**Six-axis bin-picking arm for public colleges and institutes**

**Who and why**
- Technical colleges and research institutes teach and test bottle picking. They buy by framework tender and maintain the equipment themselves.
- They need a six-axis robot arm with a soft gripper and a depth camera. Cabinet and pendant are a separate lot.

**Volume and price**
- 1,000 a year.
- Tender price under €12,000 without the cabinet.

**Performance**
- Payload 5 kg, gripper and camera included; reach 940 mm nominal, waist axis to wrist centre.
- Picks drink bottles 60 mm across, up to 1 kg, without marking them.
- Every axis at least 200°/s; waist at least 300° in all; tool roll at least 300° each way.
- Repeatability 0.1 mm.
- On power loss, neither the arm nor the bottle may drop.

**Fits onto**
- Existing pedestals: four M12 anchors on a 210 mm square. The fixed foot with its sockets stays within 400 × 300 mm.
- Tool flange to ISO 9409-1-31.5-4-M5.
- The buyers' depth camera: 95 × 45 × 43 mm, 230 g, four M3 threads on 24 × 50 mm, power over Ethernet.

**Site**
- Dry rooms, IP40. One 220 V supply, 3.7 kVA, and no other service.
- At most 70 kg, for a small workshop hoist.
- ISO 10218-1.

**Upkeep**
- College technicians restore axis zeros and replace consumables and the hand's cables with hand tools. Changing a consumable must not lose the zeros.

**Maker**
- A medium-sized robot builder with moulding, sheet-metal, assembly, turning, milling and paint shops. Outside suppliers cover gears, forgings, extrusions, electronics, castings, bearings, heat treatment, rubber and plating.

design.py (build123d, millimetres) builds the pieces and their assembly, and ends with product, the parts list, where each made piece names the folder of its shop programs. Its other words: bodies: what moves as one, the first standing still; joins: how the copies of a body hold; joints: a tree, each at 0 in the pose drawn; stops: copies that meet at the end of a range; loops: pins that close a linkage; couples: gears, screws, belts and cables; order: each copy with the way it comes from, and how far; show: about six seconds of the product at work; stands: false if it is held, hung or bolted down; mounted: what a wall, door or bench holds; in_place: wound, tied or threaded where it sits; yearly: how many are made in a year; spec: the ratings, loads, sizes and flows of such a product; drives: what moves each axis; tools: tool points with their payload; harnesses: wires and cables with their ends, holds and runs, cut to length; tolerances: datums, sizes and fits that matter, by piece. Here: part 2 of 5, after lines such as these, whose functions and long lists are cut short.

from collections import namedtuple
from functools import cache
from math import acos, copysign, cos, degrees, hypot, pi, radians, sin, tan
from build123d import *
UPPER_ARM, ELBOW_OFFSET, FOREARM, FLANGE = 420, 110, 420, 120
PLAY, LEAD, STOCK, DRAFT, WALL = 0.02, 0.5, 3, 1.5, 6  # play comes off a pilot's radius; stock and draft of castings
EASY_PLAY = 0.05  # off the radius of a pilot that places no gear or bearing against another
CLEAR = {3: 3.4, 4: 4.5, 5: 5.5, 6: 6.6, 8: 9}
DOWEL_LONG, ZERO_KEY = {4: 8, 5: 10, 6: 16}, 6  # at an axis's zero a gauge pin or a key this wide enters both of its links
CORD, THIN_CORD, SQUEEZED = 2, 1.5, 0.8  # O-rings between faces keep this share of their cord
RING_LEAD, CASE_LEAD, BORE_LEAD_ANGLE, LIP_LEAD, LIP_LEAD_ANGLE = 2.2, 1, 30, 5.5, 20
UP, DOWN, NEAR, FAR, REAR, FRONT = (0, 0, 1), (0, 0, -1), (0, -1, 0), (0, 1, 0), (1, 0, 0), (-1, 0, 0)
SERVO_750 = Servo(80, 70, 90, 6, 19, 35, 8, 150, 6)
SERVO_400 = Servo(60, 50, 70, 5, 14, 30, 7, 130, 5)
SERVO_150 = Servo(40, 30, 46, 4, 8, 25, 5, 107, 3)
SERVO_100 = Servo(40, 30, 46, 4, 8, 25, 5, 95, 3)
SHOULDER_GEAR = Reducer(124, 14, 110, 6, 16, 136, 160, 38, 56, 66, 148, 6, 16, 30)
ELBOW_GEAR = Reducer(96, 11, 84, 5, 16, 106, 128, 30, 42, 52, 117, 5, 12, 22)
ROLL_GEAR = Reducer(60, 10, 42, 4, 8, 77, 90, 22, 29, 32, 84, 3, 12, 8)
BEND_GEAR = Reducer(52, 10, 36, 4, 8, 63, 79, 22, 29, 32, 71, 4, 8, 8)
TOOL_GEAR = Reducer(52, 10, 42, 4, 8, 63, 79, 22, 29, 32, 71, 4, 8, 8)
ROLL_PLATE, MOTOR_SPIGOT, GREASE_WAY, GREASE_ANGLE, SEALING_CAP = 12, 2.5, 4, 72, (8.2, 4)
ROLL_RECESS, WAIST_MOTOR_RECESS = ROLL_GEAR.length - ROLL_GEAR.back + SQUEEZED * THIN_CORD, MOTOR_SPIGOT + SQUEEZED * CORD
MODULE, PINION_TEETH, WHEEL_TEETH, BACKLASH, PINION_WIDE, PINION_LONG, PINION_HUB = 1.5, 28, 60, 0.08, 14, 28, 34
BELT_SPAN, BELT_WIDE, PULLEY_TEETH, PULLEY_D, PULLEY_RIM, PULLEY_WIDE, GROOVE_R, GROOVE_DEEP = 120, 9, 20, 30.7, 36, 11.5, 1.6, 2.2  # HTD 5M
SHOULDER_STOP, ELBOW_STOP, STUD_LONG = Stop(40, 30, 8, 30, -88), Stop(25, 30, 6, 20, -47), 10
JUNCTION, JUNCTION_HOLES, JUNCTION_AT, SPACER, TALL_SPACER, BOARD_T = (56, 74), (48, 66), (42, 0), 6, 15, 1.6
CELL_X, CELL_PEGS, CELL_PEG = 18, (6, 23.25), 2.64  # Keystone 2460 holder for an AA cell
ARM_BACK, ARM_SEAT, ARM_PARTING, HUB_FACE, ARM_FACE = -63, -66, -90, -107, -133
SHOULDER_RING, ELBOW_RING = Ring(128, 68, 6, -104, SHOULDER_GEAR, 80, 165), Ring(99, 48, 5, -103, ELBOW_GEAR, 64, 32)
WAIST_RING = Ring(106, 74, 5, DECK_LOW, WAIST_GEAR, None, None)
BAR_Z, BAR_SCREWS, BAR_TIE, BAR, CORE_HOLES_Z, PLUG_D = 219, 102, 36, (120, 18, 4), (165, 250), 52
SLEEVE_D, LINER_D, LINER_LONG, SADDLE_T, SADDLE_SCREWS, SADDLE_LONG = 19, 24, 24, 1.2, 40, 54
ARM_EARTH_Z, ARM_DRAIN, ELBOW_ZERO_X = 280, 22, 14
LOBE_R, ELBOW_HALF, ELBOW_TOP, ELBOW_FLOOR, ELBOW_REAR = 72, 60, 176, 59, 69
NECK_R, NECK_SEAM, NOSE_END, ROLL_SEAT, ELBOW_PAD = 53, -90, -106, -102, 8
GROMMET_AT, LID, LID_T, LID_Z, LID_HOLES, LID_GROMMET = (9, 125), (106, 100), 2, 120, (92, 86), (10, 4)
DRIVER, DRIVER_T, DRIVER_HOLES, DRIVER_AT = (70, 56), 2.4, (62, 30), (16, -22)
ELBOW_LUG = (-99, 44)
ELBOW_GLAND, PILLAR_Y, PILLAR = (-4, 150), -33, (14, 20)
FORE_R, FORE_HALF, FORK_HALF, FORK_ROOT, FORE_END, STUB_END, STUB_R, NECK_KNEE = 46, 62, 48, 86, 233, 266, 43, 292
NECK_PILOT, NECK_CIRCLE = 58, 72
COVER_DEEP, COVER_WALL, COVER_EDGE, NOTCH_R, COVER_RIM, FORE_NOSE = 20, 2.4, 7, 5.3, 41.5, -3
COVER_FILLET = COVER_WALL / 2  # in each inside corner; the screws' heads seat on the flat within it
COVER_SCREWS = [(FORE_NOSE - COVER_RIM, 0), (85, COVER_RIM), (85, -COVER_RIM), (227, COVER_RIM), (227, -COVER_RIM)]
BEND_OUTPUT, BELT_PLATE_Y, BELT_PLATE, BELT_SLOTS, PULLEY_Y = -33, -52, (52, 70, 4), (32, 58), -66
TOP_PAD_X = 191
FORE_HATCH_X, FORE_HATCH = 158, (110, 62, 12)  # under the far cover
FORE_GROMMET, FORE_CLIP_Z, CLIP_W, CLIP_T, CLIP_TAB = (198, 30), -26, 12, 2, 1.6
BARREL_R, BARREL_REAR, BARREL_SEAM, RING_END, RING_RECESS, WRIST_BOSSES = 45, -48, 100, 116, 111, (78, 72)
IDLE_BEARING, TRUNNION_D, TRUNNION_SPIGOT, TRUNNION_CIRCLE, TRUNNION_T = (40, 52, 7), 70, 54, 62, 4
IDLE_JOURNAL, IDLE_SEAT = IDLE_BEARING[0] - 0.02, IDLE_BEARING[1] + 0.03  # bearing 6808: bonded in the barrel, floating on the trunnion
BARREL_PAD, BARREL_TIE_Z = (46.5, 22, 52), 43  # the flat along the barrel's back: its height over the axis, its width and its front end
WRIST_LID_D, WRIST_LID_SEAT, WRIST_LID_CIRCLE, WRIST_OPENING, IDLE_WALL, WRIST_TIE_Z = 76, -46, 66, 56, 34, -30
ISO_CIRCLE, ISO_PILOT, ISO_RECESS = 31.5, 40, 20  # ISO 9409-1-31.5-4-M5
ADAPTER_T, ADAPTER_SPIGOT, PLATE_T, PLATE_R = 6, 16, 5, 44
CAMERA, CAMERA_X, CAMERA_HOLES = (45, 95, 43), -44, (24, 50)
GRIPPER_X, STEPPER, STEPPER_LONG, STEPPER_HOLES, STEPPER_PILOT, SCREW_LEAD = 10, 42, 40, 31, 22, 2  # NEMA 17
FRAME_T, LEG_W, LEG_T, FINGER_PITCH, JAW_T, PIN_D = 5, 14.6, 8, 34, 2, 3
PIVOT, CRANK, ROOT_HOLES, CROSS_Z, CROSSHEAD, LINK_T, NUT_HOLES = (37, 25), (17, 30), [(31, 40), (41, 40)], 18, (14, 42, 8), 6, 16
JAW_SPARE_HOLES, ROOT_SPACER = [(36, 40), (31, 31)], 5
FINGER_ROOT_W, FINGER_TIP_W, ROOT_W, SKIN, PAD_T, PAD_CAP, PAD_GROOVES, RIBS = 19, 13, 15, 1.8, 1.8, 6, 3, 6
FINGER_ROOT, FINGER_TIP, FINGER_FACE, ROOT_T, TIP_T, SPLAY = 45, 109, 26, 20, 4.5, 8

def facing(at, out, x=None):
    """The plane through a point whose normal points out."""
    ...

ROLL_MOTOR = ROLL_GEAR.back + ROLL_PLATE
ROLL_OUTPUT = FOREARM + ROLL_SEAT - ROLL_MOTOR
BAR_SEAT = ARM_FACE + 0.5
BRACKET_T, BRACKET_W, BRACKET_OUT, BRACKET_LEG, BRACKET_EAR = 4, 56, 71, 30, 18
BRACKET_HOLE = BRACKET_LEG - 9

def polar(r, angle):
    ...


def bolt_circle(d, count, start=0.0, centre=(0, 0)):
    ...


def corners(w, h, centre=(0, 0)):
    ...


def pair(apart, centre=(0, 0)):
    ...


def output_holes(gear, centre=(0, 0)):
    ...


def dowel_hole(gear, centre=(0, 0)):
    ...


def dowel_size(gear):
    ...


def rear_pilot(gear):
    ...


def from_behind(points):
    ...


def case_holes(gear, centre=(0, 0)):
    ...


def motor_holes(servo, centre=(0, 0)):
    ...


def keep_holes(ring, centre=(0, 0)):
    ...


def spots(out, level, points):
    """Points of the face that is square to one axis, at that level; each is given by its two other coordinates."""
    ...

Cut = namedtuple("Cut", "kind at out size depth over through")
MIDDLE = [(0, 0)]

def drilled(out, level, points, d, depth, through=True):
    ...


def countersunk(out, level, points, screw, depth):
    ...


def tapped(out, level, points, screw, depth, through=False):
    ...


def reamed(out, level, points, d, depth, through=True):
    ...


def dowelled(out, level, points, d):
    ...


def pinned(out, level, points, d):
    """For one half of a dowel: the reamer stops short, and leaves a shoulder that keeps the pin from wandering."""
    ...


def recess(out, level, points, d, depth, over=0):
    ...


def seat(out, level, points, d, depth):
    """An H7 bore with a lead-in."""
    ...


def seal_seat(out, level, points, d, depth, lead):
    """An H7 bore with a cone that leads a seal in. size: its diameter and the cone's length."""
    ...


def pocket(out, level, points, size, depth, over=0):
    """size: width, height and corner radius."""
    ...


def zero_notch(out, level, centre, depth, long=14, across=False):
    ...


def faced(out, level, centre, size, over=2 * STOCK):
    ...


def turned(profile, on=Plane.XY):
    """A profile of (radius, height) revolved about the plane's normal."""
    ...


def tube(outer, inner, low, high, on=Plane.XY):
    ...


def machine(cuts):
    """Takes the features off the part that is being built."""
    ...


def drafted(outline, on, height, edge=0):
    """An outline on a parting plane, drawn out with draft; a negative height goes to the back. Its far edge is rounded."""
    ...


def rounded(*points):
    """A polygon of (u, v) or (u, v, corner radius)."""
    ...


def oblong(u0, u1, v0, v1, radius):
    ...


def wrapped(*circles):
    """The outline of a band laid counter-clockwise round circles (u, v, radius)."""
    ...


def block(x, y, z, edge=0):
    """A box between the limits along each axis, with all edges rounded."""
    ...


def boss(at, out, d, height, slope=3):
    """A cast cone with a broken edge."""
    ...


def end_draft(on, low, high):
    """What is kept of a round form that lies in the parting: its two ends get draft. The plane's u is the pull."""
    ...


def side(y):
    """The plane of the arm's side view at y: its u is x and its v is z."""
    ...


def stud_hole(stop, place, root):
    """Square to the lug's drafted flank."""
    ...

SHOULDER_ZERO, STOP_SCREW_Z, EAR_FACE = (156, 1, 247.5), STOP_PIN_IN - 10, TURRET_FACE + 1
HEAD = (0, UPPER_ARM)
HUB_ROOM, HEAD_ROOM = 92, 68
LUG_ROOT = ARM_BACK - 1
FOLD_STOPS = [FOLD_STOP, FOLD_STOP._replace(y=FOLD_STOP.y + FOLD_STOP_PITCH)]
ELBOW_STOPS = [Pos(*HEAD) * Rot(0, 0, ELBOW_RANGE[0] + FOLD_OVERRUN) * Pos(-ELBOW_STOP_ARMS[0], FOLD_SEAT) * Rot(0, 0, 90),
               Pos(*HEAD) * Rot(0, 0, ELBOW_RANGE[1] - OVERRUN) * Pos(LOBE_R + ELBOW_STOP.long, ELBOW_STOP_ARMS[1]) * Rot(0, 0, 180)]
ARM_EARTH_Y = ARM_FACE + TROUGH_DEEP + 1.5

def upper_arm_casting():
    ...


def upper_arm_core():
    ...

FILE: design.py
ARM_CUTS = dict(
    hub_pilot=seat(FAR, ARM_BACK, MIDDLE, SHOULDER_GEAR.output, ARM_BACK - ARM_SEAT),
    head_pilot=seat(FAR, ARM_BACK, [HEAD], ELBOW_GEAR.output, ARM_BACK - ARM_SEAT),
    hub_room=recess(FAR, ARM_SEAT, MIDDLE, HUB_ROOM, 22),
    head_room=recess(FAR, ARM_SEAT, [HEAD], HEAD_ROOM, 21),
    hub_seal=recess(FAR, ARM_SEAT, MIDDLE, HUB_ROOM + 7.4, SQUEEZED * CORD),
    head_seal=recess(FAR, ARM_SEAT, [HEAD], HEAD_ROOM + 7.4, SQUEEZED * CORD),
    core_holes=recess(FAR, ARM_BACK, [(0, z) for z in CORE_HOLES_Z], PLUG_D, WALL + 1),
    hub_dowel=dowelled(FAR, ARM_SEAT, dowel_hole(SHOULDER_GEAR), dowel_size(SHOULDER_GEAR)),
    head_dowel=dowelled(FAR, ARM_SEAT, dowel_hole(ELBOW_GEAR, HEAD), dowel_size(ELBOW_GEAR)),
    shoulder_zero=reamed(FAR, ARM_BACK, bolt_circle(*SHOULDER_ZERO), 6, ARM_BACK - HUB_FACE + 3),
    elbow_zero=zero_notch(FAR, ARM_BACK, (ELBOW_ZERO_X, UPPER_ARM - LOBE_R - 3), 3, 26),
    hub_seat=recess(NEAR, SHOULDER_RING.seat, MIDDLE, SHOULDER_RING.outer + 1, 0, 4),
    head_seat=recess(NEAR, ELBOW_RING.seat, [HEAD], ELBOW_RING.outer + 1, 0, 4),
    hub=drilled(NEAR, SHOULDER_RING.seat, output_holes(SHOULDER_GEAR), CLEAR[6], ARM_SEAT - SHOULDER_RING.seat),
    head=drilled(NEAR, ELBOW_RING.seat, output_holes(ELBOW_GEAR, HEAD), CLEAR[5], ARM_SEAT - ELBOW_RING.seat),
    hub_keep=tapped(NEAR, SHOULDER_RING.seat, keep_holes(SHOULDER_RING), 4, 9),
    head_keep=tapped(NEAR, ELBOW_RING.seat, keep_holes(ELBOW_RING, HEAD), 4, 9),
    hub_drain=tapped(NEAR, SHOULDER_RING.seat, [(0, -ARM_DRAIN)], 6, 16, True),
    head_drain=tapped(NEAR, ELBOW_RING.seat, [(0, UPPER_ARM - ARM_DRAIN + 4)], 6, 16, True),
    earth_face=recess(NEAR, ARM_EARTH_Y, [(0, ARM_EARTH_Z)], 26, 0, 2.5),
    earth=tapped(NEAR, ARM_EARTH_Y, [(0, ARM_EARTH_Z)], 4, 9),
    pads=recess(NEAR, BAR_SEAT, pair(BAR_SCREWS, (0, BAR_Z)), 26, 0, 2.5),
    bar=tapped(NEAR, BAR_SEAT, pair(BAR_SCREWS, (0, BAR_Z)), 5, 10))
ARM_JIG = dict(zip(("near_buffer", "far_buffer"), (stud_hole(stop, ELBOW_STOPS[0], LUG_ROOT) for stop in FOLD_STOPS)),
               rear_buffer=stud_hole(ELBOW_STOP, ELBOW_STOPS[1], LUG_ROOT))


def make_upper_arm():
    with BuildPart() as arm:
        add(upper_arm_casting())
        add(upper_arm_core(), mode=Mode.SUBTRACT)
        machine(ARM_CUTS | ARM_JIG)
    return arm.part


def ring_profile(ring):
    return [(ring.inner / 2, 0, LEAD), (ring.outer / 2, 0, LEAD), (ring.outer / 2, ring.thick, LEAD), (ring.inner / 2, ring.thick, LEAD)]


def ring_cuts(ring):
    cuts = dict(bolts=drilled(UP, ring.thick, output_holes(ring.gear), CLEAR[ring.gear.out_screw], ring.thick))
    if ring.keep_circle:
        cuts["keep"] = drilled(UP, ring.thick, keep_holes(ring), CLEAR[4], ring.thick)
    return cuts


def bolt_ring(ring):
    with BuildPart() as part:
        add(turned(ring_profile(ring)))
        machine(ring_cuts(ring))
    return part.part


def make_waist_bolt_ring():
    return bolt_ring(WAIST_RING)


def make_shoulder_bolt_ring():
    return bolt_ring(SHOULDER_RING)


def make_elbow_bolt_ring():
    return bolt_ring(ELBOW_RING)


BAR_CUTS = dict(saddle=tapped(UP, BAR[2], pair(SADDLE_SCREWS), 4, BAR[2], True))


def make_clamp_bar():
    with BuildPart() as bar:
        with BuildSketch():
            RectangleRounded(*BAR[:2], 3)
            with Locations(*pair(BAR_SCREWS)):
                Circle(CLEAR[5] / 2, mode=Mode.SUBTRACT)
            with Locations(*pair(10, (BAR_TIE, 0))):  # for a cable tie
                Circle(2.2, mode=Mode.SUBTRACT)
        extrude(amount=BAR[2])
        machine(BAR_CUTS)
    return bar.part


def make_saddle():
    r, t, end = LINER_D / 2, SADDLE_T, SADDLE_LONG / 2
    with BuildPart() as saddle:
        with BuildSketch(Plane.XZ):
            with Locations((0, r)):
                Circle(r + t)
                Circle(r, mode=Mode.SUBTRACT)
                Rectangle(4 * r, 2 * r, align=(Align.CENTER, Align.MAX), mode=Mode.SUBTRACT)
            for s in (1, -1):
                add(rounded((s * r, r), (s * r, 0, 2 * t), (s * end, 0), (s * end, t), (s * (r + t), t, t), (s * (r + t), r)))
        extrude(amount=BAR[1] / 2, both=True)
        with Locations(*pair(SADDLE_SCREWS)):
            Hole(CLEAR[4] / 2)
    return saddle.part


BRACKET_CUTS = dict(saddle=tapped(UP, BRACKET_OUT, pair(SADDLE_SCREWS, (0, BRACKET_HOLE)), 4, BRACKET_T, True))


def bracket_ear():
    """Beside the saddle, with two holes for the camera cable's tie."""
    with BuildSketch() as ear:
        x, y = BRACKET_W / 2, BRACKET_LEG - BRACKET_HOLE
        add(rounded((x, -y), (x + BRACKET_EAR, -y, 3), (x + BRACKET_EAR, y, 3), (x, y)))
        with Locations(*pair(10, (BAR_TIE, 0))):
            Circle(2.2, mode=Mode.SUBTRACT)
    return ear.sketch


def make_harness_bracket():
    t, leg, out = BRACKET_T, BRACKET_LEG, BRACKET_OUT
    with BuildPart() as bracket:
        with BuildSketch(Plane.YZ):
            add(rounded((-leg, 0), (t / 2, 0, 2 * t), (t / 2, out - t, t), (leg, out - t), (leg, out), (-t / 2, out, 2 * t), (-t / 2, t, t), (-leg, t)))
        extrude(amount=BRACKET_W / 2, both=True)
        with BuildSketch(Plane.XY.offset(out)):
            add(Pos(0, BRACKET_HOLE) * bracket_ear())
        extrude(amount=-t)
        with Locations(*pair(SADDLE_SCREWS, (0, -BRACKET_HOLE))):
            Hole(CLEAR[5] / 2)
        machine(BRACKET_CUTS)
    return bracket.part


# ================================================================ elbow
ROLL_AXIS = facing((0, 0, ELBOW_OFFSET), REAR, UP)
DRIVER_SCREWS = corners(*DRIVER_HOLES, (0, (DRIVER[1] - DRIVER_HOLES[1]) / 2 - 4))


@cache
def elbow_casting():
    r, top = LOBE_R, ELBOW_TOP
    whole = wrapped((0, 0, r), (r - 5, top - 8, 8), (12 - r - 3, top - 12, 12))
    box = rounded((-r - 1, ELBOW_FLOOR, 8), (r + 1, ELBOW_FLOOR, 8), (r + 3, top, 8), (-r - 3, top, 12))
    lug = oblong(ELBOW_LUG[0], -60, ELBOW_LUG[1], 66, 2.5)
    with BuildPart() as casting:
        add(drafted(whole, side(0), ELBOW_HALF, 6))
        add(drafted(whole, side(0), -5, 3))
        add(drafted(box, side(0), -ELBOW_HALF, 6))
        add(boss((0, 0, 0), FAR, 92, ELBOW_PAD + STOCK))
        add(turned([(0, -60), (NECK_R + 5, -60), (NECK_R + 5, -74), (NECK_R + 1.5, -77), (NECK_R, -82), (NECK_R, NECK_SEAM - 1), (51, NECK_SEAM - 8),
                    (51, NOSE_END - 9), (0, NOSE_END - 9)], ROLL_AXIS))
        add(end_draft(Plane.YX, NOSE_END - STOCK - 1, 100), mode=Mode.INTERSECT)
        add([drafted(lug, side(0), 56), drafted(lug, side(0), -5)])
    return casting.part


@cache
def elbow_core():
    with BuildPart() as core:
        add(block((WALL - LOBE_R, ELBOW_REAR - WALL), (WALL - ELBOW_HALF, ELBOW_HALF - WALL), (LOBE_R - 1, ELBOW_TOP - WALL - 2), 6))
        for at in spots(REAR, ELBOW_REAR, corners(*LID_HOLES, (0, LID_Z))):
            add(boss(at, FRONT, 22, 18), mode=Mode.SUBTRACT)
        add(turned([(0, NOSE_END - 32), (27, NOSE_END - 30), (27, 100), (0, 102)], ROLL_AXIS))
        x = GROMMET_AT[0] - LINER_D / 2  # the pillar that the harness is clamped to
        add(block((x - PILLAR[0], x), (PILLAR_Y - PILLAR[1] / 2, PILLAR_Y + PILLAR[1] / 2), (ELBOW_FLOOR, GROMMET_AT[1] + SADDLE_LONG / 2 + 2), 1), mode=Mode.SUBTRACT)
    return core.part


@cache
def elbow_well_core():
    seat_y, r = -ARM_SEAT - ELBOW_GEAR.back, ELBOW_GEAR.flange / 2 - 2
    return turned([(0, seat_y - 9), (50, seat_y - 9, 2), (50, seat_y + STOCK), (r, seat_y + STOCK, 2), (r, ELBOW_HALF), (r - 2, ELBOW_HALF + 30),
                   (0, ELBOW_HALF + 30)], side(0))


ELBOW_CUTS = dict(
    well=recess(NEAR, -ELBOW_HALF, MIDDLE, ELBOW_GEAR.flange + 2, ELBOW_HALF + ARM_SEAT + ELBOW_GEAR.back),
    pilot=seal_seat(NEAR, ARM_SEAT + ELBOW_GEAR.back, MIDDLE, ELBOW_GEAR.body, 12, RING_LEAD),
    case=tapped(NEAR, ARM_SEAT + ELBOW_GEAR.back, case_holes(ELBOW_GEAR), 5, 10),
    elbow_zero=zero_notch(NEAR, -ELBOW_HALF, (ELBOW_ZERO_X, 6 - LOBE_R), 8, 16),
    grommet=recess(NEAR, -ELBOW_HALF, [GROMMET_AT], 44, WALL + 1),
    pad=recess(FAR, ELBOW_PAD, MIDDLE, 96, 0, STOCK),
    motor_pilot=seat(FAR, ELBOW_PAD, MIDDLE, SERVO_400.pilot, 4),
    seal=seat(FAR, ELBOW_PAD - 4, MIDDLE, 35, 11),
    shaft=recess(FAR, ELBOW_PAD - 15, MIDDLE, 28, 6),
    motor=tapped(FAR, ELBOW_PAD, motor_holes(SERVO_400), 5, 11),
    gland=tapped(FAR, ELBOW_HALF, [ELBOW_GLAND], 25, WALL + 1, True),
    grease=tapped(FAR, ELBOW_PAD, [(0, -38)], 6, 20, True),
    nose=faced(FRONT, NOSE_END, (0, ELBOW_OFFSET), (104, 104), 5),
    roll_pilot=seat(FRONT, NOSE_END, [(0, ELBOW_OFFSET)], ROLL_GEAR.flange, ROLL_SEAT - NOSE_END),
    passage=recess(FRONT, ROLL_SEAT, [(0, ELBOW_OFFSET)], 60, 38),
    roll=tapped(FRONT, ROLL_SEAT, case_holes(ROLL_GEAR, (0, ELBOW_OFFSET)), ROLL_GEAR.screw, 8),
    roll_zero=zero_notch(FAR, NECK_R, (NECK_SEAM - 1, ELBOW_OFFSET), 4, across=True),
    lid=pocket(REAR, ELBOW_REAR, [(0, LID_Z + 8)], (150, LID[1] + 20, 11), 0, 7),
    window=pocket(REAR, ELBOW_REAR, [(0, LID_Z)], (80, 78, 14), WALL + 1),
    lid_screws=tapped(REAR, ELBOW_REAR, corners(*LID_HOLES, (0, LID_Z)), 4, 10),
    board_pads=recess(UP, ELBOW_TOP - 2, [(DRIVER_AT[0] + u, DRIVER_AT[1] + v) for u, v in DRIVER_SCREWS], 10, 0, 2),
    board=tapped(UP, ELBOW_TOP - 2, [(DRIVER_AT[0] + u, DRIVER_AT[1] + v) for u, v in DRIVER_SCREWS], 3, WALL, True))
ELBOW_TIES = dict(far=tapped(FAR, ELBOW_HALF, [(-52, 152), (-56, 76)], 3, WALL + 1, True),
                  near=tapped(NEAR, -ELBOW_HALF, [(22, 161), (42, 156)], 3, WALL + 1, True),
                  saddle=tapped(REAR, GROMMET_AT[0] - LINER_D / 2, bolt_circle(SADDLE_SCREWS, 2, 90, (PILLAR_Y, GROMMET_AT[1])), 4, PILLAR[0], True))
NOSE_D, NOSE_ROOM = 96, 121  # the spigot under the neck's skirt, and what is milled away round it


def make_elbow_housing():
    with BuildPart() as elbow:
        add(elbow_casting())
        add([elbow_core(), elbow_well_core()], mode=Mode.SUBTRACT)
        add(tube(NOSE_ROOM, NOSE_D, NOSE_END - 6, NECK_SEAM, ROLL_AXIS), mode=Mode.SUBTRACT)
        machine(ELBOW_CUTS | ELBOW_TIES)
    return elbow.part


def make_elbow_lid():
    with BuildPart() as lid:
        with BuildSketch():
            RectangleRounded(*LID, 6)
            with Locations(*corners(*LID_HOLES)):
                Circle(CLEAR[4] / 2, mode=Mode.SUBTRACT)
            with Locations(LID_GROMMET):
                Circle(12.5, mode=Mode.SUBTRACT)
        extrude(amount=LID_T)
    return lid.part


# A shoulder in the flange's bore squeezes an O-ring against the end of the motor's pilot
MOTOR_SEAL, MOTOR_SEAL_SEAT, MOTOR_THROAT = SERVO_100.pilot - 4, MOTOR_SPIGOT + SQUEEZED * THIN_CORD, 25


def motor_flange_profile(gear):
    bore, rim, pilot, floor = SERVO_100.pilot / 2, gear.flange / 2 - EASY_PLAY, rear_pilot(gear) / 2, ROLL_PLATE - ROLL_RECESS
    return [(bore, 0, 0.3), (rim, 0, LEAD), (rim, ROLL_PLATE, LEAD), (pilot, ROLL_PLATE, 0.3), (pilot, floor), (MOTOR_THROAT / 2, floor, 1),
            (MOTOR_THROAT / 2, MOTOR_SEAL_SEAT, 0.3), (bore, MOTOR_SEAL_SEAT)]


def motor_flange_cuts(gear):
    return dict(case=drilled(DOWN, 0, case_holes(gear), CLEAR[gear.screw], ROLL_PLATE),
                motor=tapped(DOWN, 0, motor_holes(SERVO_100), 4, ROLL_PLATE - ROLL_RECESS, True))


def motor_flange(gear):
    with BuildPart() as plate:
        add(turned(motor_flange_profile(gear)))
        machine(motor_flange_cuts(gear))
    return plate.part


def make_roll_motor_flange():
    return motor_flange(ROLL_GEAR)


def make_tool_motor_flange():
    return motor_flange(TOOL_GEAR)


# ================================================================ neck and forearm
NECK_FRONT, NECK_BACK = ROLL_OUTPUT - STUB_END, ROLL_OUTPUT - FOREARM - NECK_SEAM + 1
NECK_PROFILE = [(14, 0, LEAD), (ROLL_GEAR.output / 2, 0), (ROLL_GEAR.output / 2, -3, LEAD), (42, -3), (47, -16), (NOSE_D / 2 + 1.5, -30),
                (NOSE_D / 2 + 1.5, NECK_BACK, LEAD), (NECK_R, NECK_BACK, 0.8),
                (NECK_R, ROLL_OUTPUT - NECK_KNEE, 4), (STUB_R, NECK_FRONT - 3), (STUB_R, NECK_FRONT), (NECK_PILOT / 2 - EASY_PLAY, NECK_FRONT),
                (NECK_PILOT / 2 - EASY_PLAY, NECK_FRONT + 2, LEAD), (14, NECK_FRONT + 2, LEAD)]
NECK_CUTS = dict(heads=recess(DOWN, -3, bolt_circle(NECK_CIRCLE, 8, 22.5), 10, 6),
                 forearm=drilled(UP, NECK_FRONT, bolt_circle(NECK_CIRCLE, 8, 22.5), CLEAR[5], NECK_FRONT - 3),
                 output=drilled(UP, NECK_FRONT + 2, output_holes(ROLL_GEAR), CLEAR[4], NECK_FRONT + 2),
                 forearm_dowel=pinned(UP, NECK_FRONT, bolt_circle(NECK_CIRCLE, 1), 5),
                 output_dowel=pinned(DOWN, 0, dowel_hole(ROLL_GEAR), dowel_size(ROLL_GEAR)),
                 zero=zero_notch(DOWN, NECK_BACK, (NECK_R - 2, 0), 6, across=True))


def make_neck():
    with BuildPart() as neck:
        add(turned(NECK_PROFILE))
        machine(NECK_CUTS)
    return neck.part


WRIST_CABLES = 13
FORE_CLIP_AT = (FORE_GROMMET[0] - WRIST_CABLES / 2 - 10, FORE_GROMMET[1] - WRIST_CABLES / 2 - CLIP_T, FORE_CLIP_Z)
THROAT = [(FORE_END - 8, 60, 45.5, 5), (FORE_END + 3, 56, 45, 3.8), (FORE_END + 14, 49, 44, 2.7), (STUB_END - 8, 44, 43.2, 2.1),
          (STUB_END + 5, STUB_R, STUB_R, 2)]  # x, half width, half height, fullness


@cache
def forearm_casting():
    wide = FORE_HALF + STOCK + 1
    plan = rounded((-60, -wide, 2), (FORE_END + 1, -wide, 3), (FORE_END + 1, wide, 3), (-60, wide, 2), (-60, FORK_HALF, 2),
                   (FORK_ROOT, FORK_HALF, 14), (FORK_ROOT, -FORK_HALF, 14), (-60, -FORK_HALF, 2))
    with BuildPart() as casting:
        add(drafted(plan, Plane.XY, FORE_R + 2))
        add(drafted(plan, Plane.XY, -FORE_R - 2))
        with BuildSketch(Plane.XZ):
            add(wrapped((FORE_NOSE, 0, FORE_R), (STUB_END, 0, FORE_R)))
        extrude(amount=wide + 2, both=True, mode=Mode.INTERSECT)
        for x, half, high, fullness in THROAT:
            with BuildSketch(Plane.YZ.offset(x)):
                with BuildLine():
                    Spline(*[(half * copysign(abs(u) ** (2 / fullness), u), high * copysign(abs(v) ** (2 / fullness), v))
                             for u, v in bolt_circle(2, 24, 7.5)], periodic=True)
                make_face()
        loft()
        add(end_draft(Plane.ZX, -100, STUB_END + STOCK + 1), mode=Mode.INTERSECT)
        add(drafted(oblong(TOP_PAD_X - 11, TOP_PAD_X + 11, -44, 44, 6), Plane.XY.offset(FORE_R - 1), 4, 2))
    return casting.part


@cache
def forearm_core():
    inner, high = FORE_HALF - WALL, FORE_R - WALL
    with BuildPart() as core:
        add(block((FORK_ROOT + 8, FORE_END - 12), (BELT_PLATE_Y + 9, inner), (-high, high), 7))
        add(block((BELT_SPAN + 40, FORE_END - 12), (-inner, 0), (-high, high), 7))
        add(turned([(0, FORK_ROOT - 32), (PLUG_D / 2 - 2, FORK_ROOT - 30), (PLUG_D / 2 - 2, FORE_END - 30), (36, FORE_END - 20), (36, FORE_END + 6),
                    (26, STUB_END - 18), (26, STUB_END + 30), (0, STUB_END + 32)], Plane.YZ))
        # a third print goes out through the hatch: it carries the core's middle and vents it
        long, tall, corner = FORE_HATCH[0] / 2 - STOCK, FORE_HATCH[1] / 2 - STOCK, FORE_HATCH[2]
        hatch = oblong(FORE_HATCH_X - long, FORE_HATCH_X + long, inner - 2 * corner, FORE_HALF + 35, corner)
        add([drafted(hatch, Plane.XY, s * tall, corner - STOCK) for s in (1, -1)])
        x, y, z = FORE_CLIP_AT  # the boss of the cable clip
        add(block((x - 7, x + 7), (y - 12, y), (-FORE_R, z + 5.5), 2), mode=Mode.SUBTRACT)
    return core.part


BEND_SEAT, BEND_ZERO = BEND_GEAR.seat - BEND_OUTPUT, 43
FOREARM_CUTS = dict(
    near_face=faced(NEAR, -FORE_HALF, (93, 0), (294, 96), STOCK + 1),
    gear_well=recess(NEAR, -FORE_HALF, MIDDLE, BEND_GEAR.flange + 1, FORE_HALF - BEND_SEAT),
    gear_bore=seat(NEAR, -BEND_SEAT, MIDDLE, BEND_GEAR.body, BEND_SEAT - FORK_HALF),
    gear=tapped(NEAR, -BEND_SEAT, case_holes(BEND_GEAR), 4, BEND_SEAT - FORK_HALF, True),
    motor_well=pocket(NEAR, -FORE_HALF, [(BELT_SPAN + 2, 0)], (66, BELT_PLATE[1] + 2, 7.5), FORE_HALF + BELT_PLATE_Y),
    motor_window=pocket(NEAR, BELT_PLATE_Y, [(BELT_SPAN + 2, 0)], (54, 45, 7.5), 10),
    motor=tapped(NEAR, BELT_PLATE_Y, corners(*BELT_SLOTS, (BELT_SPAN, 0)), 4, 9, True),
    near_cover=tapped(NEAR, -FORE_HALF, COVER_SCREWS, 4, 9),
    far_face=faced(FAR, FORE_HALF, (93, 0), (294, 96), STOCK + 1),
    idle_well=recess(FAR, FORE_HALF, MIDDLE, TRUNNION_D + 1, FORE_HALF - BEND_SEAT),
    idle_bore=seat(FAR, BEND_SEAT, MIDDLE, TRUNNION_SPIGOT, BEND_SEAT - FORK_HALF),
    idle=tapped(FAR, BEND_SEAT, bolt_circle(TRUNNION_CIRCLE, 4, 45), 4, BEND_SEAT - FORK_HALF, True),
    zero=reamed(FAR, FORE_HALF, [(BEND_ZERO, 0)], 4, FORE_HALF - FORK_HALF),
    hatch=pocket(FAR, FORE_HALF, [(FORE_HATCH_X, 0)], FORE_HATCH, WALL + 1),
    far_cover=tapped(FAR, FORE_HALF, COVER_SCREWS, 4, 9),
    cheek_ties=tapped(FAR, FORE_HALF, [(92, 8), (92, -8)], 3, 6),
    belly_tie=tapped(DOWN, -FORE_R, [(152, 54)], 3, 5),
    stub=faced(REAR, STUB_END, (0, 0), (90, 90), STOCK + 1),
    pilot=seat(REAR, STUB_END, MIDDLE, NECK_PILOT, 22),
    neck=tapped(REAR, STUB_END, bolt_circle(NECK_CIRCLE, 8, 22.5), 5, 10),
    dowel=pinned(REAR, STUB_END, bolt_circle(NECK_CIRCLE, 1), 5),
    plug_face=recess(FRONT, FORK_ROOT + 2, MIDDLE, PLUG_D + 8, 0, 2),
    plug=recess(FRONT, FORK_ROOT + 2, MIDDLE, PLUG_D, WALL + 1),
    grommet=recess(DOWN, -FORE_R, [FORE_GROMMET], 18, WALL + 1))
FOREARM_JIG = dict(back_tie=tapped(UP, FORE_R, [(62, 55)], 3, 6), clip=tapped(FAR, FORE_CLIP_AT[1], [FORE_CLIP_AT[::2]], 4, 12, True))


def make_forearm():
    with BuildPart() as forearm:
        add(forearm_casting())
        add(forearm_core(), mode=Mode.SUBTRACT)
        machine(FOREARM_CUTS | FOREARM_JIG)
    return forearm.part


def cover_form(inset):
    """The cover's outside, or with an inset the room in it. The screws stand in notches of its edge."""
    r = FORE_R - inset
    corner = COVER_EDGE + 1 - inset
    with BuildPart() as form:
        add(drafted(wrapped((FORE_NOSE, 0, r), (FORE_END - inset - corner, corner - r, corner), (FORE_END - inset - corner, r - corner, corner)), Plane.XY,
                    COVER_DEEP - inset, COVER_EDGE - inset))
        for x, y in COVER_SCREWS:
            n = NOTCH_R + inset
            xs = (x - 30, x + n) if not y else (x - n, x + (30 if x > FORE_END - 10 else n))
            ys = (-n, n) if not y else sorted((y - copysign(n, y), y + copysign(30, y)))
            deep, foot = (COVER_DEEP + 1, 0) if inset else (COVER_DEEP - COVER_WALL, COVER_FILLET)
            add(drafted(oblong(*xs, *ys, n - 0.2), Plane.XY.offset(COVER_DEEP), -deep, foot), mode=Mode.SUBTRACT)
            if inset:
                fillet([edge for edge in form.edges(Select.NEW) if edge.center().Z > COVER_FILLET], COVER_FILLET)
    return form.part


def cover_pins():
    return [boss((x, y, -2), UP, CLEAR[4] + 0.2, COVER_WALL + 4, 1) for x, y in COVER_SCREWS]


def make_forearm_cover():
    with BuildPart() as cover:
        add(cover_form(0))
        add(cover_form(COVER_WALL), mode=Mode.SUBTRACT)
        add(cover_pins(), mode=Mode.SUBTRACT)
    return cover.part


BELT_PLATE_CUTS = dict(motor=tapped(UP, BELT_PLATE[2], motor_holes(SERVO_150), 4, BELT_PLATE[2], True))


def make_belt_motor_plate():  # its slots tension the belt
    with BuildPart() as plate:
        with BuildSketch():
            RectangleRounded(*BELT_PLATE[:2], 6)
            Circle(SERVO_150.pilot / 2 + 0.15, mode=Mode.SUBTRACT)
            with Locations(*corners(*BELT_SLOTS)):
                SlotCenterToCenter(3, CLEAR[4], mode=Mode.SUBTRACT)
        extrude(amount=BELT_PLATE[2])
        machine(BELT_PLATE_CUTS)
    return plate.part


def keyway(servo, play=0):
    """DIN 6885: width, and depth from the axis."""
    return servo.key + play, servo.shaft / 2 + {3: 1.4, 5: 2.3, 6: 2.8}[servo.key]


def keyway_room(servo, low, high, play=0):
    wide, deep = keyway(servo, play)
    return block((0, deep), (-wide / 2, wide / 2), (low, high))


GROOVE_TIP_R = 0.5  # HTD 5M, ISO 13050: it clears the fillet at the root of the belt's teeth
PULLEY_FLANGE, PULLEY_KEY_PLAY = 1, 0.04  # keyway D10; the set screw takes up its play
PULLEY_PROFILE = [(SERVO_150.shaft / 2, 0, 0.3), (PULLEY_RIM / 2, 0, 0.3), (PULLEY_RIM / 2, PULLEY_FLANGE, 0.3), (PULLEY_D / 2, PULLEY_FLANGE),
                  (PULLEY_D / 2, PULLEY_WIDE, 0.3), (SERVO_150.shaft / 2, PULLEY_WIDE, 0.3)]
PULLEY_CUTS = dict(lock=tapped(FRONT, GROOVE_DEEP - PULLEY_D / 2 - 1.2, [(0, 6)], 3, 11, True))


def groove_centres():
    """The centres of a groove's round bottom, and of the rounded tooth tip that it runs into."""
    root, tip = PULLEY_D / 2 - GROOVE_DEEP + GROOVE_R, PULLEY_D / 2 - GROOVE_TIP_R
    angle = acos((root ** 2 + tip ** 2 - (GROOVE_R + GROOVE_TIP_R) ** 2) / (2 * root * tip))
    return Vector(root, 0), Vector(tip * cos(angle), tip * sin(angle))


def pulley_groove():
    root, tip = groove_centres()
    flank, crest = root + (tip - root).normalized() * GROOVE_R, tip.normalized() * PULLEY_D / 2
    with BuildSketch() as groove:
        with BuildLine():
            RadiusArc((root.X - GROOVE_R, 0), flank, GROOVE_R)
            RadiusArc(flank, crest, -GROOVE_TIP_R)
            Polyline(crest, (PULLEY_RIM / 2, crest.Y), (PULLEY_RIM / 2, 0))
            mirror(about=Plane.XZ)
        make_face()
    return groove.sketch


def make_pulley():
    with BuildPart() as pulley:
        add(turned(PULLEY_PROFILE))
        with BuildSketch(Plane.XY.offset(PULLEY_FLANGE)):
            with PolarLocations(0, PULLEY_TEETH):
                add(pulley_groove())
        extrude(amount=PULLEY_WIDE, mode=Mode.SUBTRACT)
        add(keyway_room(SERVO_150, 0, PULLEY_WIDE, PULLEY_KEY_PLAY), mode=Mode.SUBTRACT)
        machine(PULLEY_CUTS)
    return pulley.part


def gear_outline(teeth, start=0.0):
    """Involute spur teeth of 20 degrees, the first at the angle start."""
    pitch = MODULE * teeth / 2
    base, root, tip = pitch * cos(radians(20)), pitch - 1.25 * MODULE, pitch + MODULE
    involute = lambda r: tan(acos(min(base / r, 1))) - acos(min(base / r, 1))
    half = lambda r: degrees((pi * MODULE / 2 - BACKLASH) / (2 * pitch) + involute(pitch) - involute(r))
    with BuildSketch() as sketch:
        with BuildLine():
            for k in range(teeth):
                a = start + 360 * k / teeth
                ThreePointArc(*[polar(r, a - half(r)) for r in (root, pitch, tip)])
                Line(polar(tip, a - half(tip)), polar(tip, a + half(tip)))
                ThreePointArc(*[polar(r, a + half(r)) for r in (tip, pitch, root)])
                Line(polar(root, a + half(root)), polar(root, a + 360 / teeth - half(root)))
        make_face()
    return sketch.sketch


PINION_TIP = MODULE * (PINION_TEETH + 2) / 2
PINION_PROFILE = [(SERVO_750.shaft / 2, 0, LEAD), (PINION_HUB / 2, 0, LEAD), (PINION_HUB / 2, PINION_LONG - PINION_WIDE),
                  (PINION_TIP, PINION_LONG - PINION_WIDE, LEAD), (PINION_TIP, PINION_LONG, 1), (SERVO_750.shaft / 2, PINION_LONG, LEAD)]
# The ground bore alone centres the pinion. Its set screw holds three times the motor's peak, so that the keyway's play is no backlash
PINION_KEY_PLAY = 0.1
PINION_CUTS = dict(lock=tapped(FRONT, -PINION_HUB / 2, [(0, 6)], 5, 9, True))


def make_waist_pinion():
    with BuildPart() as pinion:
        with BuildSketch():
            add(gear_outline(PINION_TEETH))
        extrude(amount=PINION_LONG)
        add(turned(PINION_PROFILE), mode=Mode.INTERSECT)
        add(keyway_room(SERVO_750, 0, PINION_LONG, PINION_KEY_PLAY), mode=Mode.SUBTRACT)
        machine(PINION_CUTS)
    return pinion.part


# ================================================================ wrist
BARREL_FLOOR = FLANGE - ROLL_MOTOR
IDLE_FACE = BARREL_R - IDLE_BEARING[2]


@cache
def barrel_casting():
    with BuildPart() as casting:
        add(turned([(0, BARREL_REAR - 5), (BARREL_R, BARREL_REAR - 5), (BARREL_R, BARREL_SEAM + 9), (0, BARREL_SEAM + 9)]))
        pad = oblong(BARREL_R - WALL, BARREL_PAD[0], BARREL_REAR - 5, BARREL_PAD[2], 1.5)
        add([drafted(pad, side(0), s * BARREL_PAD[1] / 2, 1) for s in (1, -1)])
        add(end_draft(Plane.YZ, BARREL_REAR - 1, BARREL_SEAM + STOCK + 1), mode=Mode.INTERSECT)
        for out, d in zip((NEAR, FAR), WRIST_BOSSES):
            add(boss((0, 0, 0), out, d, BARREL_R + STOCK, 2))
    return casting.part


@cache
def barrel_core():
    r = BARREL_R - WALL
    with BuildPart() as core:
        add(turned([(0, BARREL_REAR + WALL), (r, BARREL_REAR + WALL, 4), (r, BARREL_FLOOR - 28), (27, BARREL_FLOOR - 18), (27, BARREL_FLOOR + STOCK),
                    (36, BARREL_FLOOR + STOCK, 2), (36, BARREL_SEAM + 34), (0, BARREL_SEAM + 36)]))
        add(boss((0, -50, -4), FAR, 90, 25, 8), mode=Mode.SUBTRACT)
        add(boss((0, 50, -2), NEAR, 73, 50 - IDLE_WALL, 8), mode=Mode.SUBTRACT)
        add(boss((0, 20, 0), FAR, 42, 50))
    return core.part

BARREL_CUTS = dict(
    gear_face=faced(NEAR, -BARREL_R - 0.5, (0, 0), (82, 82), STOCK),
    gear_well=recess(NEAR, -BARREL_R - 0.5, MIDDLE, BEND_GEAR.body + 2, BARREL_R + 0.5 + BEND_OUTPUT - 3),
    gear_pilot=seat(NEAR, BEND_OUTPUT - 3, MIDDLE, BEND_GEAR.output, 3),
    gear=drilled(NEAR, BEND_OUTPUT, output_holes(BEND_GEAR), CLEAR[4], 8),
    dowel=pinned(NEAR, BEND_OUTPUT, from_behind(dowel_hole(BEND_GEAR)), dowel_size(BEND_GEAR)),
    zero=reamed(FAR, BARREL_R, [(0, -BEND_ZERO)], 4, 4, False),
    idle_face=faced(FAR, BARREL_R + 0.5, (0, 0), (82, 82), STOCK),
    bearing=seat(FAR, BARREL_R + 0.5, MIDDLE, IDLE_SEAT, IDLE_BEARING[2] + 0.5),
    shoulder=recess(FAR, IDLE_FACE, MIDDLE, 49, 9),
    heads=recess(FAR, BEND_OUTPUT + 5, MIDDLE, 46, 0, STOCK),
    front=faced(UP, BARREL_SEAM, (0, 0), (94, 94), 4),
    pilot=seat(UP, BARREL_SEAM, MIDDLE, TOOL_GEAR.flange, BARREL_SEAM - BARREL_FLOOR),
    passage=recess(UP, BARREL_FLOOR, MIDDLE, 60, 22),
    roll=tapped(UP, BARREL_FLOOR, case_holes(TOOL_GEAR), 4, 10),
    lid=recess(DOWN, WRIST_LID_SEAT, MIDDLE, WRIST_LID_D + 1, 0, STOCK + 0.5),
    opening=recess(DOWN, WRIST_LID_SEAT, MIDDLE, WRIST_OPENING, WALL - 1),
    lid_screws=tapped(DOWN, WRIST_LID_SEAT, bolt_circle(WRIST_LID_CIRCLE, 4, 45), 3, BARREL_REAR + WALL - WRIST_LID_SEAT, True))
BARREL_JIG = dict(tie=tapped(REAR, BARREL_PAD[0], [(0, BARREL_TIE_Z)], 3, BARREL_PAD[0] - BARREL_R + WALL + 0.5, True),
                  inner_tie=tapped(FAR, BARREL_R + 0.5, [(0, WRIST_TIE_Z)], 3, BARREL_R + 0.5 - IDLE_WALL, True))


def make_wrist_barrel():
    with BuildPart() as barrel:
        add(barrel_casting())
        add(barrel_core(), mode=Mode.SUBTRACT)
        machine(BARREL_CUTS | BARREL_JIG)
    return barrel.part


WRIST_LID_CUTS = dict(screws=countersunk(DOWN, 0, bolt_circle(WRIST_LID_CIRCLE, 4, 45), 3, LID_T))


def make_wrist_lid():  # over the J6 motor's plugs
    with BuildPart() as lid:
        with BuildSketch():
            Circle(WRIST_LID_D / 2)
        extrude(amount=LID_T)
        machine(WRIST_LID_CUTS)
    return lid.part


RING_FOOT = FLANGE - TOOL_GEAR.seat
END_RING_PROFILE = [(TOOL_GEAR.body / 2, RING_FOOT, LEAD), (TOOL_GEAR.flange / 2 - 0.2, RING_FOOT, LEAD),
                    (TOOL_GEAR.flange / 2 - 0.2, BARREL_SEAM + 0.5), (BARREL_R, BARREL_SEAM + 0.5, LEAD), (BARREL_R, RING_END, LEAD),
                    (40, RING_END, LEAD), (40, RING_RECESS), (TOOL_GEAR.body / 2, RING_RECESS)]
END_RING_CUTS = dict(screws=drilled(DOWN, RING_FOOT, case_holes(TOOL_GEAR), CLEAR[4], RING_RECESS - RING_FOOT),
                     zero=zero_notch(UP, RING_END, (0, BARREL_R - 2.5), 4))


def make_wrist_end_ring():
    with BuildPart() as ring:
        add(turned(END_RING_PROFILE))
        machine(END_RING_CUTS)
    return ring.part


TRUNNION_PROFILE = [(16, IDLE_FACE - BEND_SEAT, 1.5), (IDLE_JOURNAL / 2, IDLE_FACE - BEND_SEAT, LEAD), (IDLE_JOURNAL / 2, BARREL_R + 0.5 - BEND_SEAT),
                    (21.5, BARREL_R + 0.5 - BEND_SEAT), (21.5, -6), (TRUNNION_SPIGOT / 2 - PLAY, -6, LEAD),
                    (TRUNNION_SPIGOT / 2 - PLAY, 0), (TRUNNION_D / 2, 0, 0.3), (TRUNNION_D / 2, TRUNNION_T, 0.3), (16, TRUNNION_T, 3)]
TRUNNION_CUTS = dict(screws=drilled(UP, TRUNNION_T, bolt_circle(TRUNNION_CIRCLE, 4, 45), CLEAR[4], TRUNNION_T))


def make_trunnion():  # hollow, for the J6 leads
    with BuildPart() as trunnion:
        add(turned(TRUNNION_PROFILE))
        machine(TRUNNION_CUTS)
    return trunnion.part


# ================================================================ tool plates and gripper
PLATE_SCREWS = [polar(37, a) for a in (50, 110, -110, -50)]
PLATE_DOWEL = [polar(37, 80)]  # the reamer stops short in both plates, which shuts the dowel in
ISO_SCREWS, ISO_DOWEL = bolt_circle(ISO_CIRCLE, 4, 45), bolt_circle(ISO_CIRCLE, 1)
ADAPTER_PROFILE = [(0, 0), (ISO_PILOT / 2, 0), (ISO_PILOT / 2, -3, LEAD), (BARREL_R, -3, LEAD), (BARREL_R, ADAPTER_T, LEAD),
                   (ADAPTER_SPIGOT / 2 - PLAY, ADAPTER_T), (ADAPTER_SPIGOT / 2 - PLAY, ADAPTER_T + 3, LEAD), (0, ADAPTER_T + 3)]
ADAPTER_CUTS = dict(flange=countersunk(UP, ADAPTER_T, ISO_SCREWS, 5, ADAPTER_T), dowel=pinned(DOWN, 0, ISO_DOWEL, 5),
                    plate_dowel=dowelled(UP, ADAPTER_T, PLATE_DOWEL, 5), zero=zero_notch(DOWN, -3, (0, BARREL_R + 3.5), 5),
                    plate=tapped(UP, ADAPTER_T, PLATE_SCREWS, 4, ADAPTER_T + 3, True), tie=tapped(REAR, BARREL_R, [(0, ADAPTER_T / 2)], 3, 6))


def make_tool_adapter():
    with BuildPart() as adapter:
        add(turned(ADAPTER_PROFILE))
        machine(ADAPTER_CUTS)
    return adapter.part


PLATE_CUTS = dict(pilot=reamed(DOWN, 0, MIDDLE, ADAPTER_SPIGOT, PLATE_T), dowel=reamed(DOWN, 0, PLATE_DOWEL, 5, PLATE_T - 0.7, False),
                  stepper=countersunk(DOWN, 0, corners(STEPPER_HOLES, STEPPER_HOLES, (GRIPPER_X, 0)), 3, PLATE_T),
                  camera=countersunk(DOWN, 0, corners(*CAMERA_HOLES, (CAMERA_X, 0)), 3, PLATE_T), adapter=drilled(DOWN, 0, PLATE_SCREWS, CLEAR[4], PLATE_T))


def camera_plate_outline():
    x = CAMERA_X - CAMERA[0] / 2 + 6
    return wrapped((0, 0, PLATE_R), (x, 32, 6), (x, -32, 6))


def make_camera_plate():
    with BuildPart() as plate:
        extrude(camera_plate_outline(), PLATE_T)
        machine(PLATE_CUTS)
    return plate.part


FRAME_W, FRAME_L, FRAME_H = FINGER_PITCH + LEG_W, 2 * PIVOT[0] + LEG_T, PIVOT[1] + 3.5
FRAME_CUTS = dict(
    channel=pocket(UP, FRAME_H, MIDDLE, (FRAME_W + 24, FRAME_L - 2 * LEG_T, 10.5), FRAME_H - FRAME_T),
    gaps=pocket(UP, FRAME_H, [(0, 40), (0, -40)], (FINGER_PITCH - LEG_W, 32, 6.5), FRAME_H + 0.3),
    pilot=recess(UP, FRAME_T, MIDDLE, STEPPER_PILOT + 0.2, FRAME_T),
    stepper=drilled(UP, FRAME_T, corners(STEPPER_HOLES, STEPPER_HOLES), CLEAR[3], FRAME_T),
    pivots=drilled(REAR, FRAME_W / 2, pair(2 * PIVOT[0], (0, PIVOT[1])), PIN_D + 0.1, LEG_W),
    far_pivots=drilled(FRONT, -FRAME_W / 2, pair(2 * PIVOT[0], (0, PIVOT[1])), PIN_D + 0.1, LEG_W))


def make_gripper_frame():
    with BuildPart() as frame:
        with BuildSketch():
            Rectangle(FRAME_W, FRAME_L)
        extrude(amount=FRAME_H)
        machine(FRAME_CUTS)
    return frame.part


CROSSHEAD_CUTS = dict(
    forks=pocket(UP, CROSSHEAD[2], [(0, 19), (0, -19)], (LINK_T + 0.4, 16, 2.2), CROSSHEAD[2] + 0.3),
    nut=drilled(UP, CROSSHEAD[2], MIDDLE, 10.2, CROSSHEAD[2]),
    screws=drilled(UP, CROSSHEAD[2], bolt_circle(NUT_HOLES, 2, 90), CLEAR[3], CROSSHEAD[2]),
    pins=reamed(REAR, CROSSHEAD[0] / 2, pair(2 * CRANK[0], (0, CROSSHEAD[2] / 2)), PIN_D + 0.03, CROSSHEAD[0]))


def make_crosshead():
    with BuildPart() as head:
        with BuildSketch():
            Rectangle(*CROSSHEAD[:2])
        extrude(amount=CROSSHEAD[2])
        machine(CROSSHEAD_CUTS)
    return head.part


LINK = CRANK[1] - CROSS_Z
LINK_CUTS = dict(eyes=reamed(UP, LINK_T, [(0, 0), (0, LINK)], PIN_D + 0.1, LINK_T))
JAW_CUTS = dict(holes=drilled(UP, JAW_T, [PIVOT, CRANK, *ROOT_HOLES], PIN_D + 0.1, JAW_T), spare=drilled(UP, JAW_T, JAW_SPARE_HOLES, 2, JAW_T))


def link_outline():
    return wrapped((0, 0, 4), (0, LINK, 4))


def jaw_outline():
    return wrapped((*CRANK, 4), (*PIVOT, 4), (*ROOT_HOLES[1], 4), (*ROOT_HOLES[0], 4))


def make_gripper_link():
    with BuildPart() as link:
        extrude(link_outline(), LINK_T)
        machine(LINK_CUTS)
    return link.part


def make_jaw_plate():
    with BuildPart() as plate:
        extrude(jaw_outline(), JAW_T)
        machine(JAW_CUTS)
    return plate.part


def finger_face(z):
    return FINGER_FACE + (z - FINGER_ROOT) * tan(radians(SPLAY))


def finger_back(z):
    return finger_face(z) + ROOT_T + (TIP_T - ROOT_T) * (z - FINGER_ROOT) / (FINGER_TIP - FINGER_ROOT)


def wedge(back, face, low, high, outer=finger_back):
    """What lies between the finger's back and face, each moved outward by so much, between two heights."""
    return rounded((finger_face(low) + face, low), (outer(low) + back, low), (outer(high) + back, high), (finger_face(high) + face, high))


def finger_slice(outline, wider=0):
    """An outline drawn across the finger's width, which narrows toward the tip."""
    root, tip = FINGER_ROOT_W / 2 + wider, FINGER_TIP_W / 2 + wider
    with BuildPart() as part:
        with BuildSketch(Plane.YZ):
            add(outline)
        extrude(amount=root + 1, both=True)
        with BuildSketch(Plane.XZ):
            add(rounded((-root, 0), (root, 0), (root, FINGER_ROOT + 1), (tip, FINGER_TIP + 5), (-tip, FINGER_TIP + 5), (-root, FINGER_ROOT + 1)))
        extrude(amount=-60, mode=Mode.INTERSECT)
    return part.part


def make_finger():
    step, back, top = (FINGER_TIP - FINGER_ROOT - PAD_CAP) / RIBS, finger_back(FINGER_ROOT), ROOT_HOLES[0][1] - 4.5
    with BuildSketch() as outline:
        add(wedge(0, 0, FINGER_ROOT, FINGER_TIP))
        add(rounded((FINGER_FACE, top, 1), (back - 2, top), (back - 2, top - 4), (back, top - 4), (back, FINGER_ROOT), (FINGER_FACE, FINGER_ROOT)))
        for k in range(RIBS):
            add(wedge(-SKIN, SKIN, FINGER_ROOT + k * step + 0.5, FINGER_ROOT + (k + 1) * step - 0.8), mode=Mode.SUBTRACT)
        with Locations(*ROOT_HOLES):
            Circle(ROOT_SPACER / 2, mode=Mode.SUBTRACT)
    with BuildPart() as finger:
        add(finger_slice(outline.sketch))
        for s in (1, -1):  # the jaw plates lie let in
            add(block(sorted((s * ROOT_W / 2, s * FINGER_ROOT_W)), (0, 60), (0, FINGER_ROOT - 0.6)), mode=Mode.SUBTRACT)
    return finger.part


def make_finger_pad():
    with BuildPart() as pad:
        add(finger_slice(wedge(1.5, -PAD_T, FINGER_TIP - PAD_CAP, FINGER_TIP + 2), 1.2))
        add(finger_slice(wedge(0, 0, FINGER_TIP - PAD_CAP - 2, FINGER_TIP)), mode=Mode.SUBTRACT)
        add(finger_slice(wedge(0, -PAD_T, FINGER_ROOT + 2, FINGER_TIP - PAD_CAP, finger_face)))
        with BuildSketch(Plane.YZ):  # the serration of the gripping face
            with Locations(*[(finger_face(z) - PAD_T - 0.3, z) for z in range(FINGER_ROOT + 5, FINGER_TIP - PAD_CAP, PAD_GROOVES)]):
                Circle(0.8)
        extrude(amount=FINGER_ROOT_W, both=True, mode=Mode.SUBTRACT)
    return pad.part


# ================================================================ circuit boards
def board(size, thick, holes, pegs=()):
    with BuildPart() as part:
        with BuildSketch():
            Rectangle(*size)
            with Locations(*holes):
                Circle(1.6, mode=Mode.SUBTRACT)
            for at in pegs:
                with Locations(at):
                    Circle(CELL_PEG / 2, mode=Mode.SUBTRACT)
        extrude(amount=thick)
    return part.part


def make_encoder_junction_board():
    return board(JUNCTION, BOARD_T, corners(*JUNCTION_HOLES), [(CELL_X - s * CELL_PEGS[0], s * CELL_PEGS[1]) for s in (1, -1)])


def make_gripper_driver_board():
    return board(DRIVER, DRIVER_T, DRIVER_SCREWS)


# ================================================================ bought: servo motors, flange at z = 0, shaft toward +z
def servo_stations(servo):
    """Where the stator's housing ends and the brake ends; then the power and the encoder socket."""
    brake = -round(0.81 * servo.length)
    return -round(0.6 * servo.length), brake, brake + servo.size / 5, brake - servo.size / 5 + 1


def servo_section(servo):
    relief = SCREW_HEADS[servo.screw] / 2 + 0.8
    with BuildSketch() as section:
        Rectangle(servo.size, servo.size)
        with PolarLocations(servo.circle / 2 + 7.1, 4, 45, rotate=False):
            RectangleRounded(2 * relief + 10, 2 * relief + 10, relief, mode=Mode.SUBTRACT)
    return section.sketch


def socket_mouth(servo):
    return servo.size / 2 + (10 if servo.size > SERVO_100.size else 5)


def socket_boss(servo, z, d):
    """The large motors have round sockets on square flanges, the small ones an outlet for their leads."""
    if servo.size == SERVO_100.size:
        return block((servo.size / 2 - 1, socket_mouth(servo)), (-10, 10), (z - 4, z + 4))
    with BuildPart() as part:
        add(block((servo.size / 2 - 1, servo.size / 2 + 3), (-d / 2 - 3, d / 2 + 3), (z - d / 2 - 3, z + d / 2 + 3)))
        add(tube(d, 0, servo.size / 2, socket_mouth(servo), facing((0, 0, z), REAR)))
    return part.part


@cache
def servo_stator(servo):
    end, r = servo_stations(servo)[0], servo.shaft / 2 + 0.05
    with BuildPart() as part:
        with BuildSketch():
            Rectangle(servo.size, servo.size)
            Circle(0.67 * servo.size, mode=Mode.INTERSECT)
            with Locations(*motor_holes(servo)):
                Circle(CLEAR[servo.screw] / 2, mode=Mode.SUBTRACT)
        extrude(amount=-servo.flange)
        extrude(servo_section(servo), end)
        add(turned([(0, 0), (servo.pilot / 2 - PLAY, 0), (servo.pilot / 2 - PLAY, MOTOR_SPIGOT, LEAD), (0, MOTOR_SPIGOT)]))
        add(turned([(0, 3), (r, 3), (r, -12), (servo.size / 4 + 0.5, -12), (servo.size / 4 + 0.5, end + 8), (r, end + 8), (r, end), (0, end)]),
            mode=Mode.SUBTRACT)
    return part.part


@cache
def servo_brake(servo):
    start, end, socket, _ = servo_stations(servo)
    with BuildPart() as part:
        extrude(Pos(0, 0, start) * servo_section(servo), end - start)
        add(socket_boss(servo, socket, 17))  # M17
        add(turned([(0, start), (0.35 * servo.size, start), (0.35 * servo.size, start - 5), (servo.shaft / 2 + 1, start - 5),
                    (servo.shaft / 2 + 1, end), (0, end)]), mode=Mode.SUBTRACT)
    return part.part


@cache
def servo_encoder(servo):
    _, start, _, socket = servo_stations(servo)
    with BuildPart() as part:
        extrude(Pos(0, 0, start) * servo_section(servo), -servo.length - start)
        chamfer(part.faces().sort_by(Axis.Z)[0].edges(), servo.size / 30)
        add(socket_boss(servo, socket, 12))  # M12
        add(tube(0.7 * servo.size, 0, 3 - servo.length, start), mode=Mode.SUBTRACT)
    return part.part


def key(servo, low, high):
    wide, deep = keyway(servo)
    return block((servo.shaft / 2 - 1.5, deep - 0.2), (PLAY - wide / 2, wide / 2 - PLAY), (low, high))


@cache
def servo_rotor(servo):
    stator, brake, _, _ = servo_stations(servo)
    with BuildPart() as part:
        add(turned([(0, brake - 8), (servo.shaft / 2, brake - 8), (servo.shaft / 2, servo.reach, LEAD), (servo.key / 2, servo.reach),
                    (servo.key / 2, servo.reach - 2.5 * servo.key), (0, servo.reach - 2.5 * servo.key)]))
        add(tube(servo.size / 2, 0, stator + 8.1, -12.1))  # magnets
        add(tube(0.65 * servo.size, 0, stator - 4.5, stator - 0.5))  # brake disc
        add(tube(0.55 * servo.size, 0, brake - 8, brake - 6))  # code disc
        add(key(servo, 6, servo.reach - 1))
    return part.part


# ================================================================ bought: reducers, output face at z = 0
def output_cuts(gear, iso=False):
    return dict(screws=Cut("thread", spots(UP, 0, ISO_SCREWS if iso else output_holes(gear)), UP, 5 if iso else gear.out_screw, gear.face - 1, 0, True))


def dowel_cuts(gear, spare=0):
    """A pin that is pressed in stops on the hole's floor; one that slips in has depth to spare."""
    return dict(dowel=drilled(UP, 0, dowel_hole(gear), dowel_size(gear), DOWEL_LONG[dowel_size(gear)] / 2 + spare))


def flange_cuts(gear):
    return dict(screws=drilled(UP, -gear.seat, case_holes(gear), CLEAR[gear.screw], gear.back - gear.seat))


def o_ring_bore(gear):
    return gear.body - 3
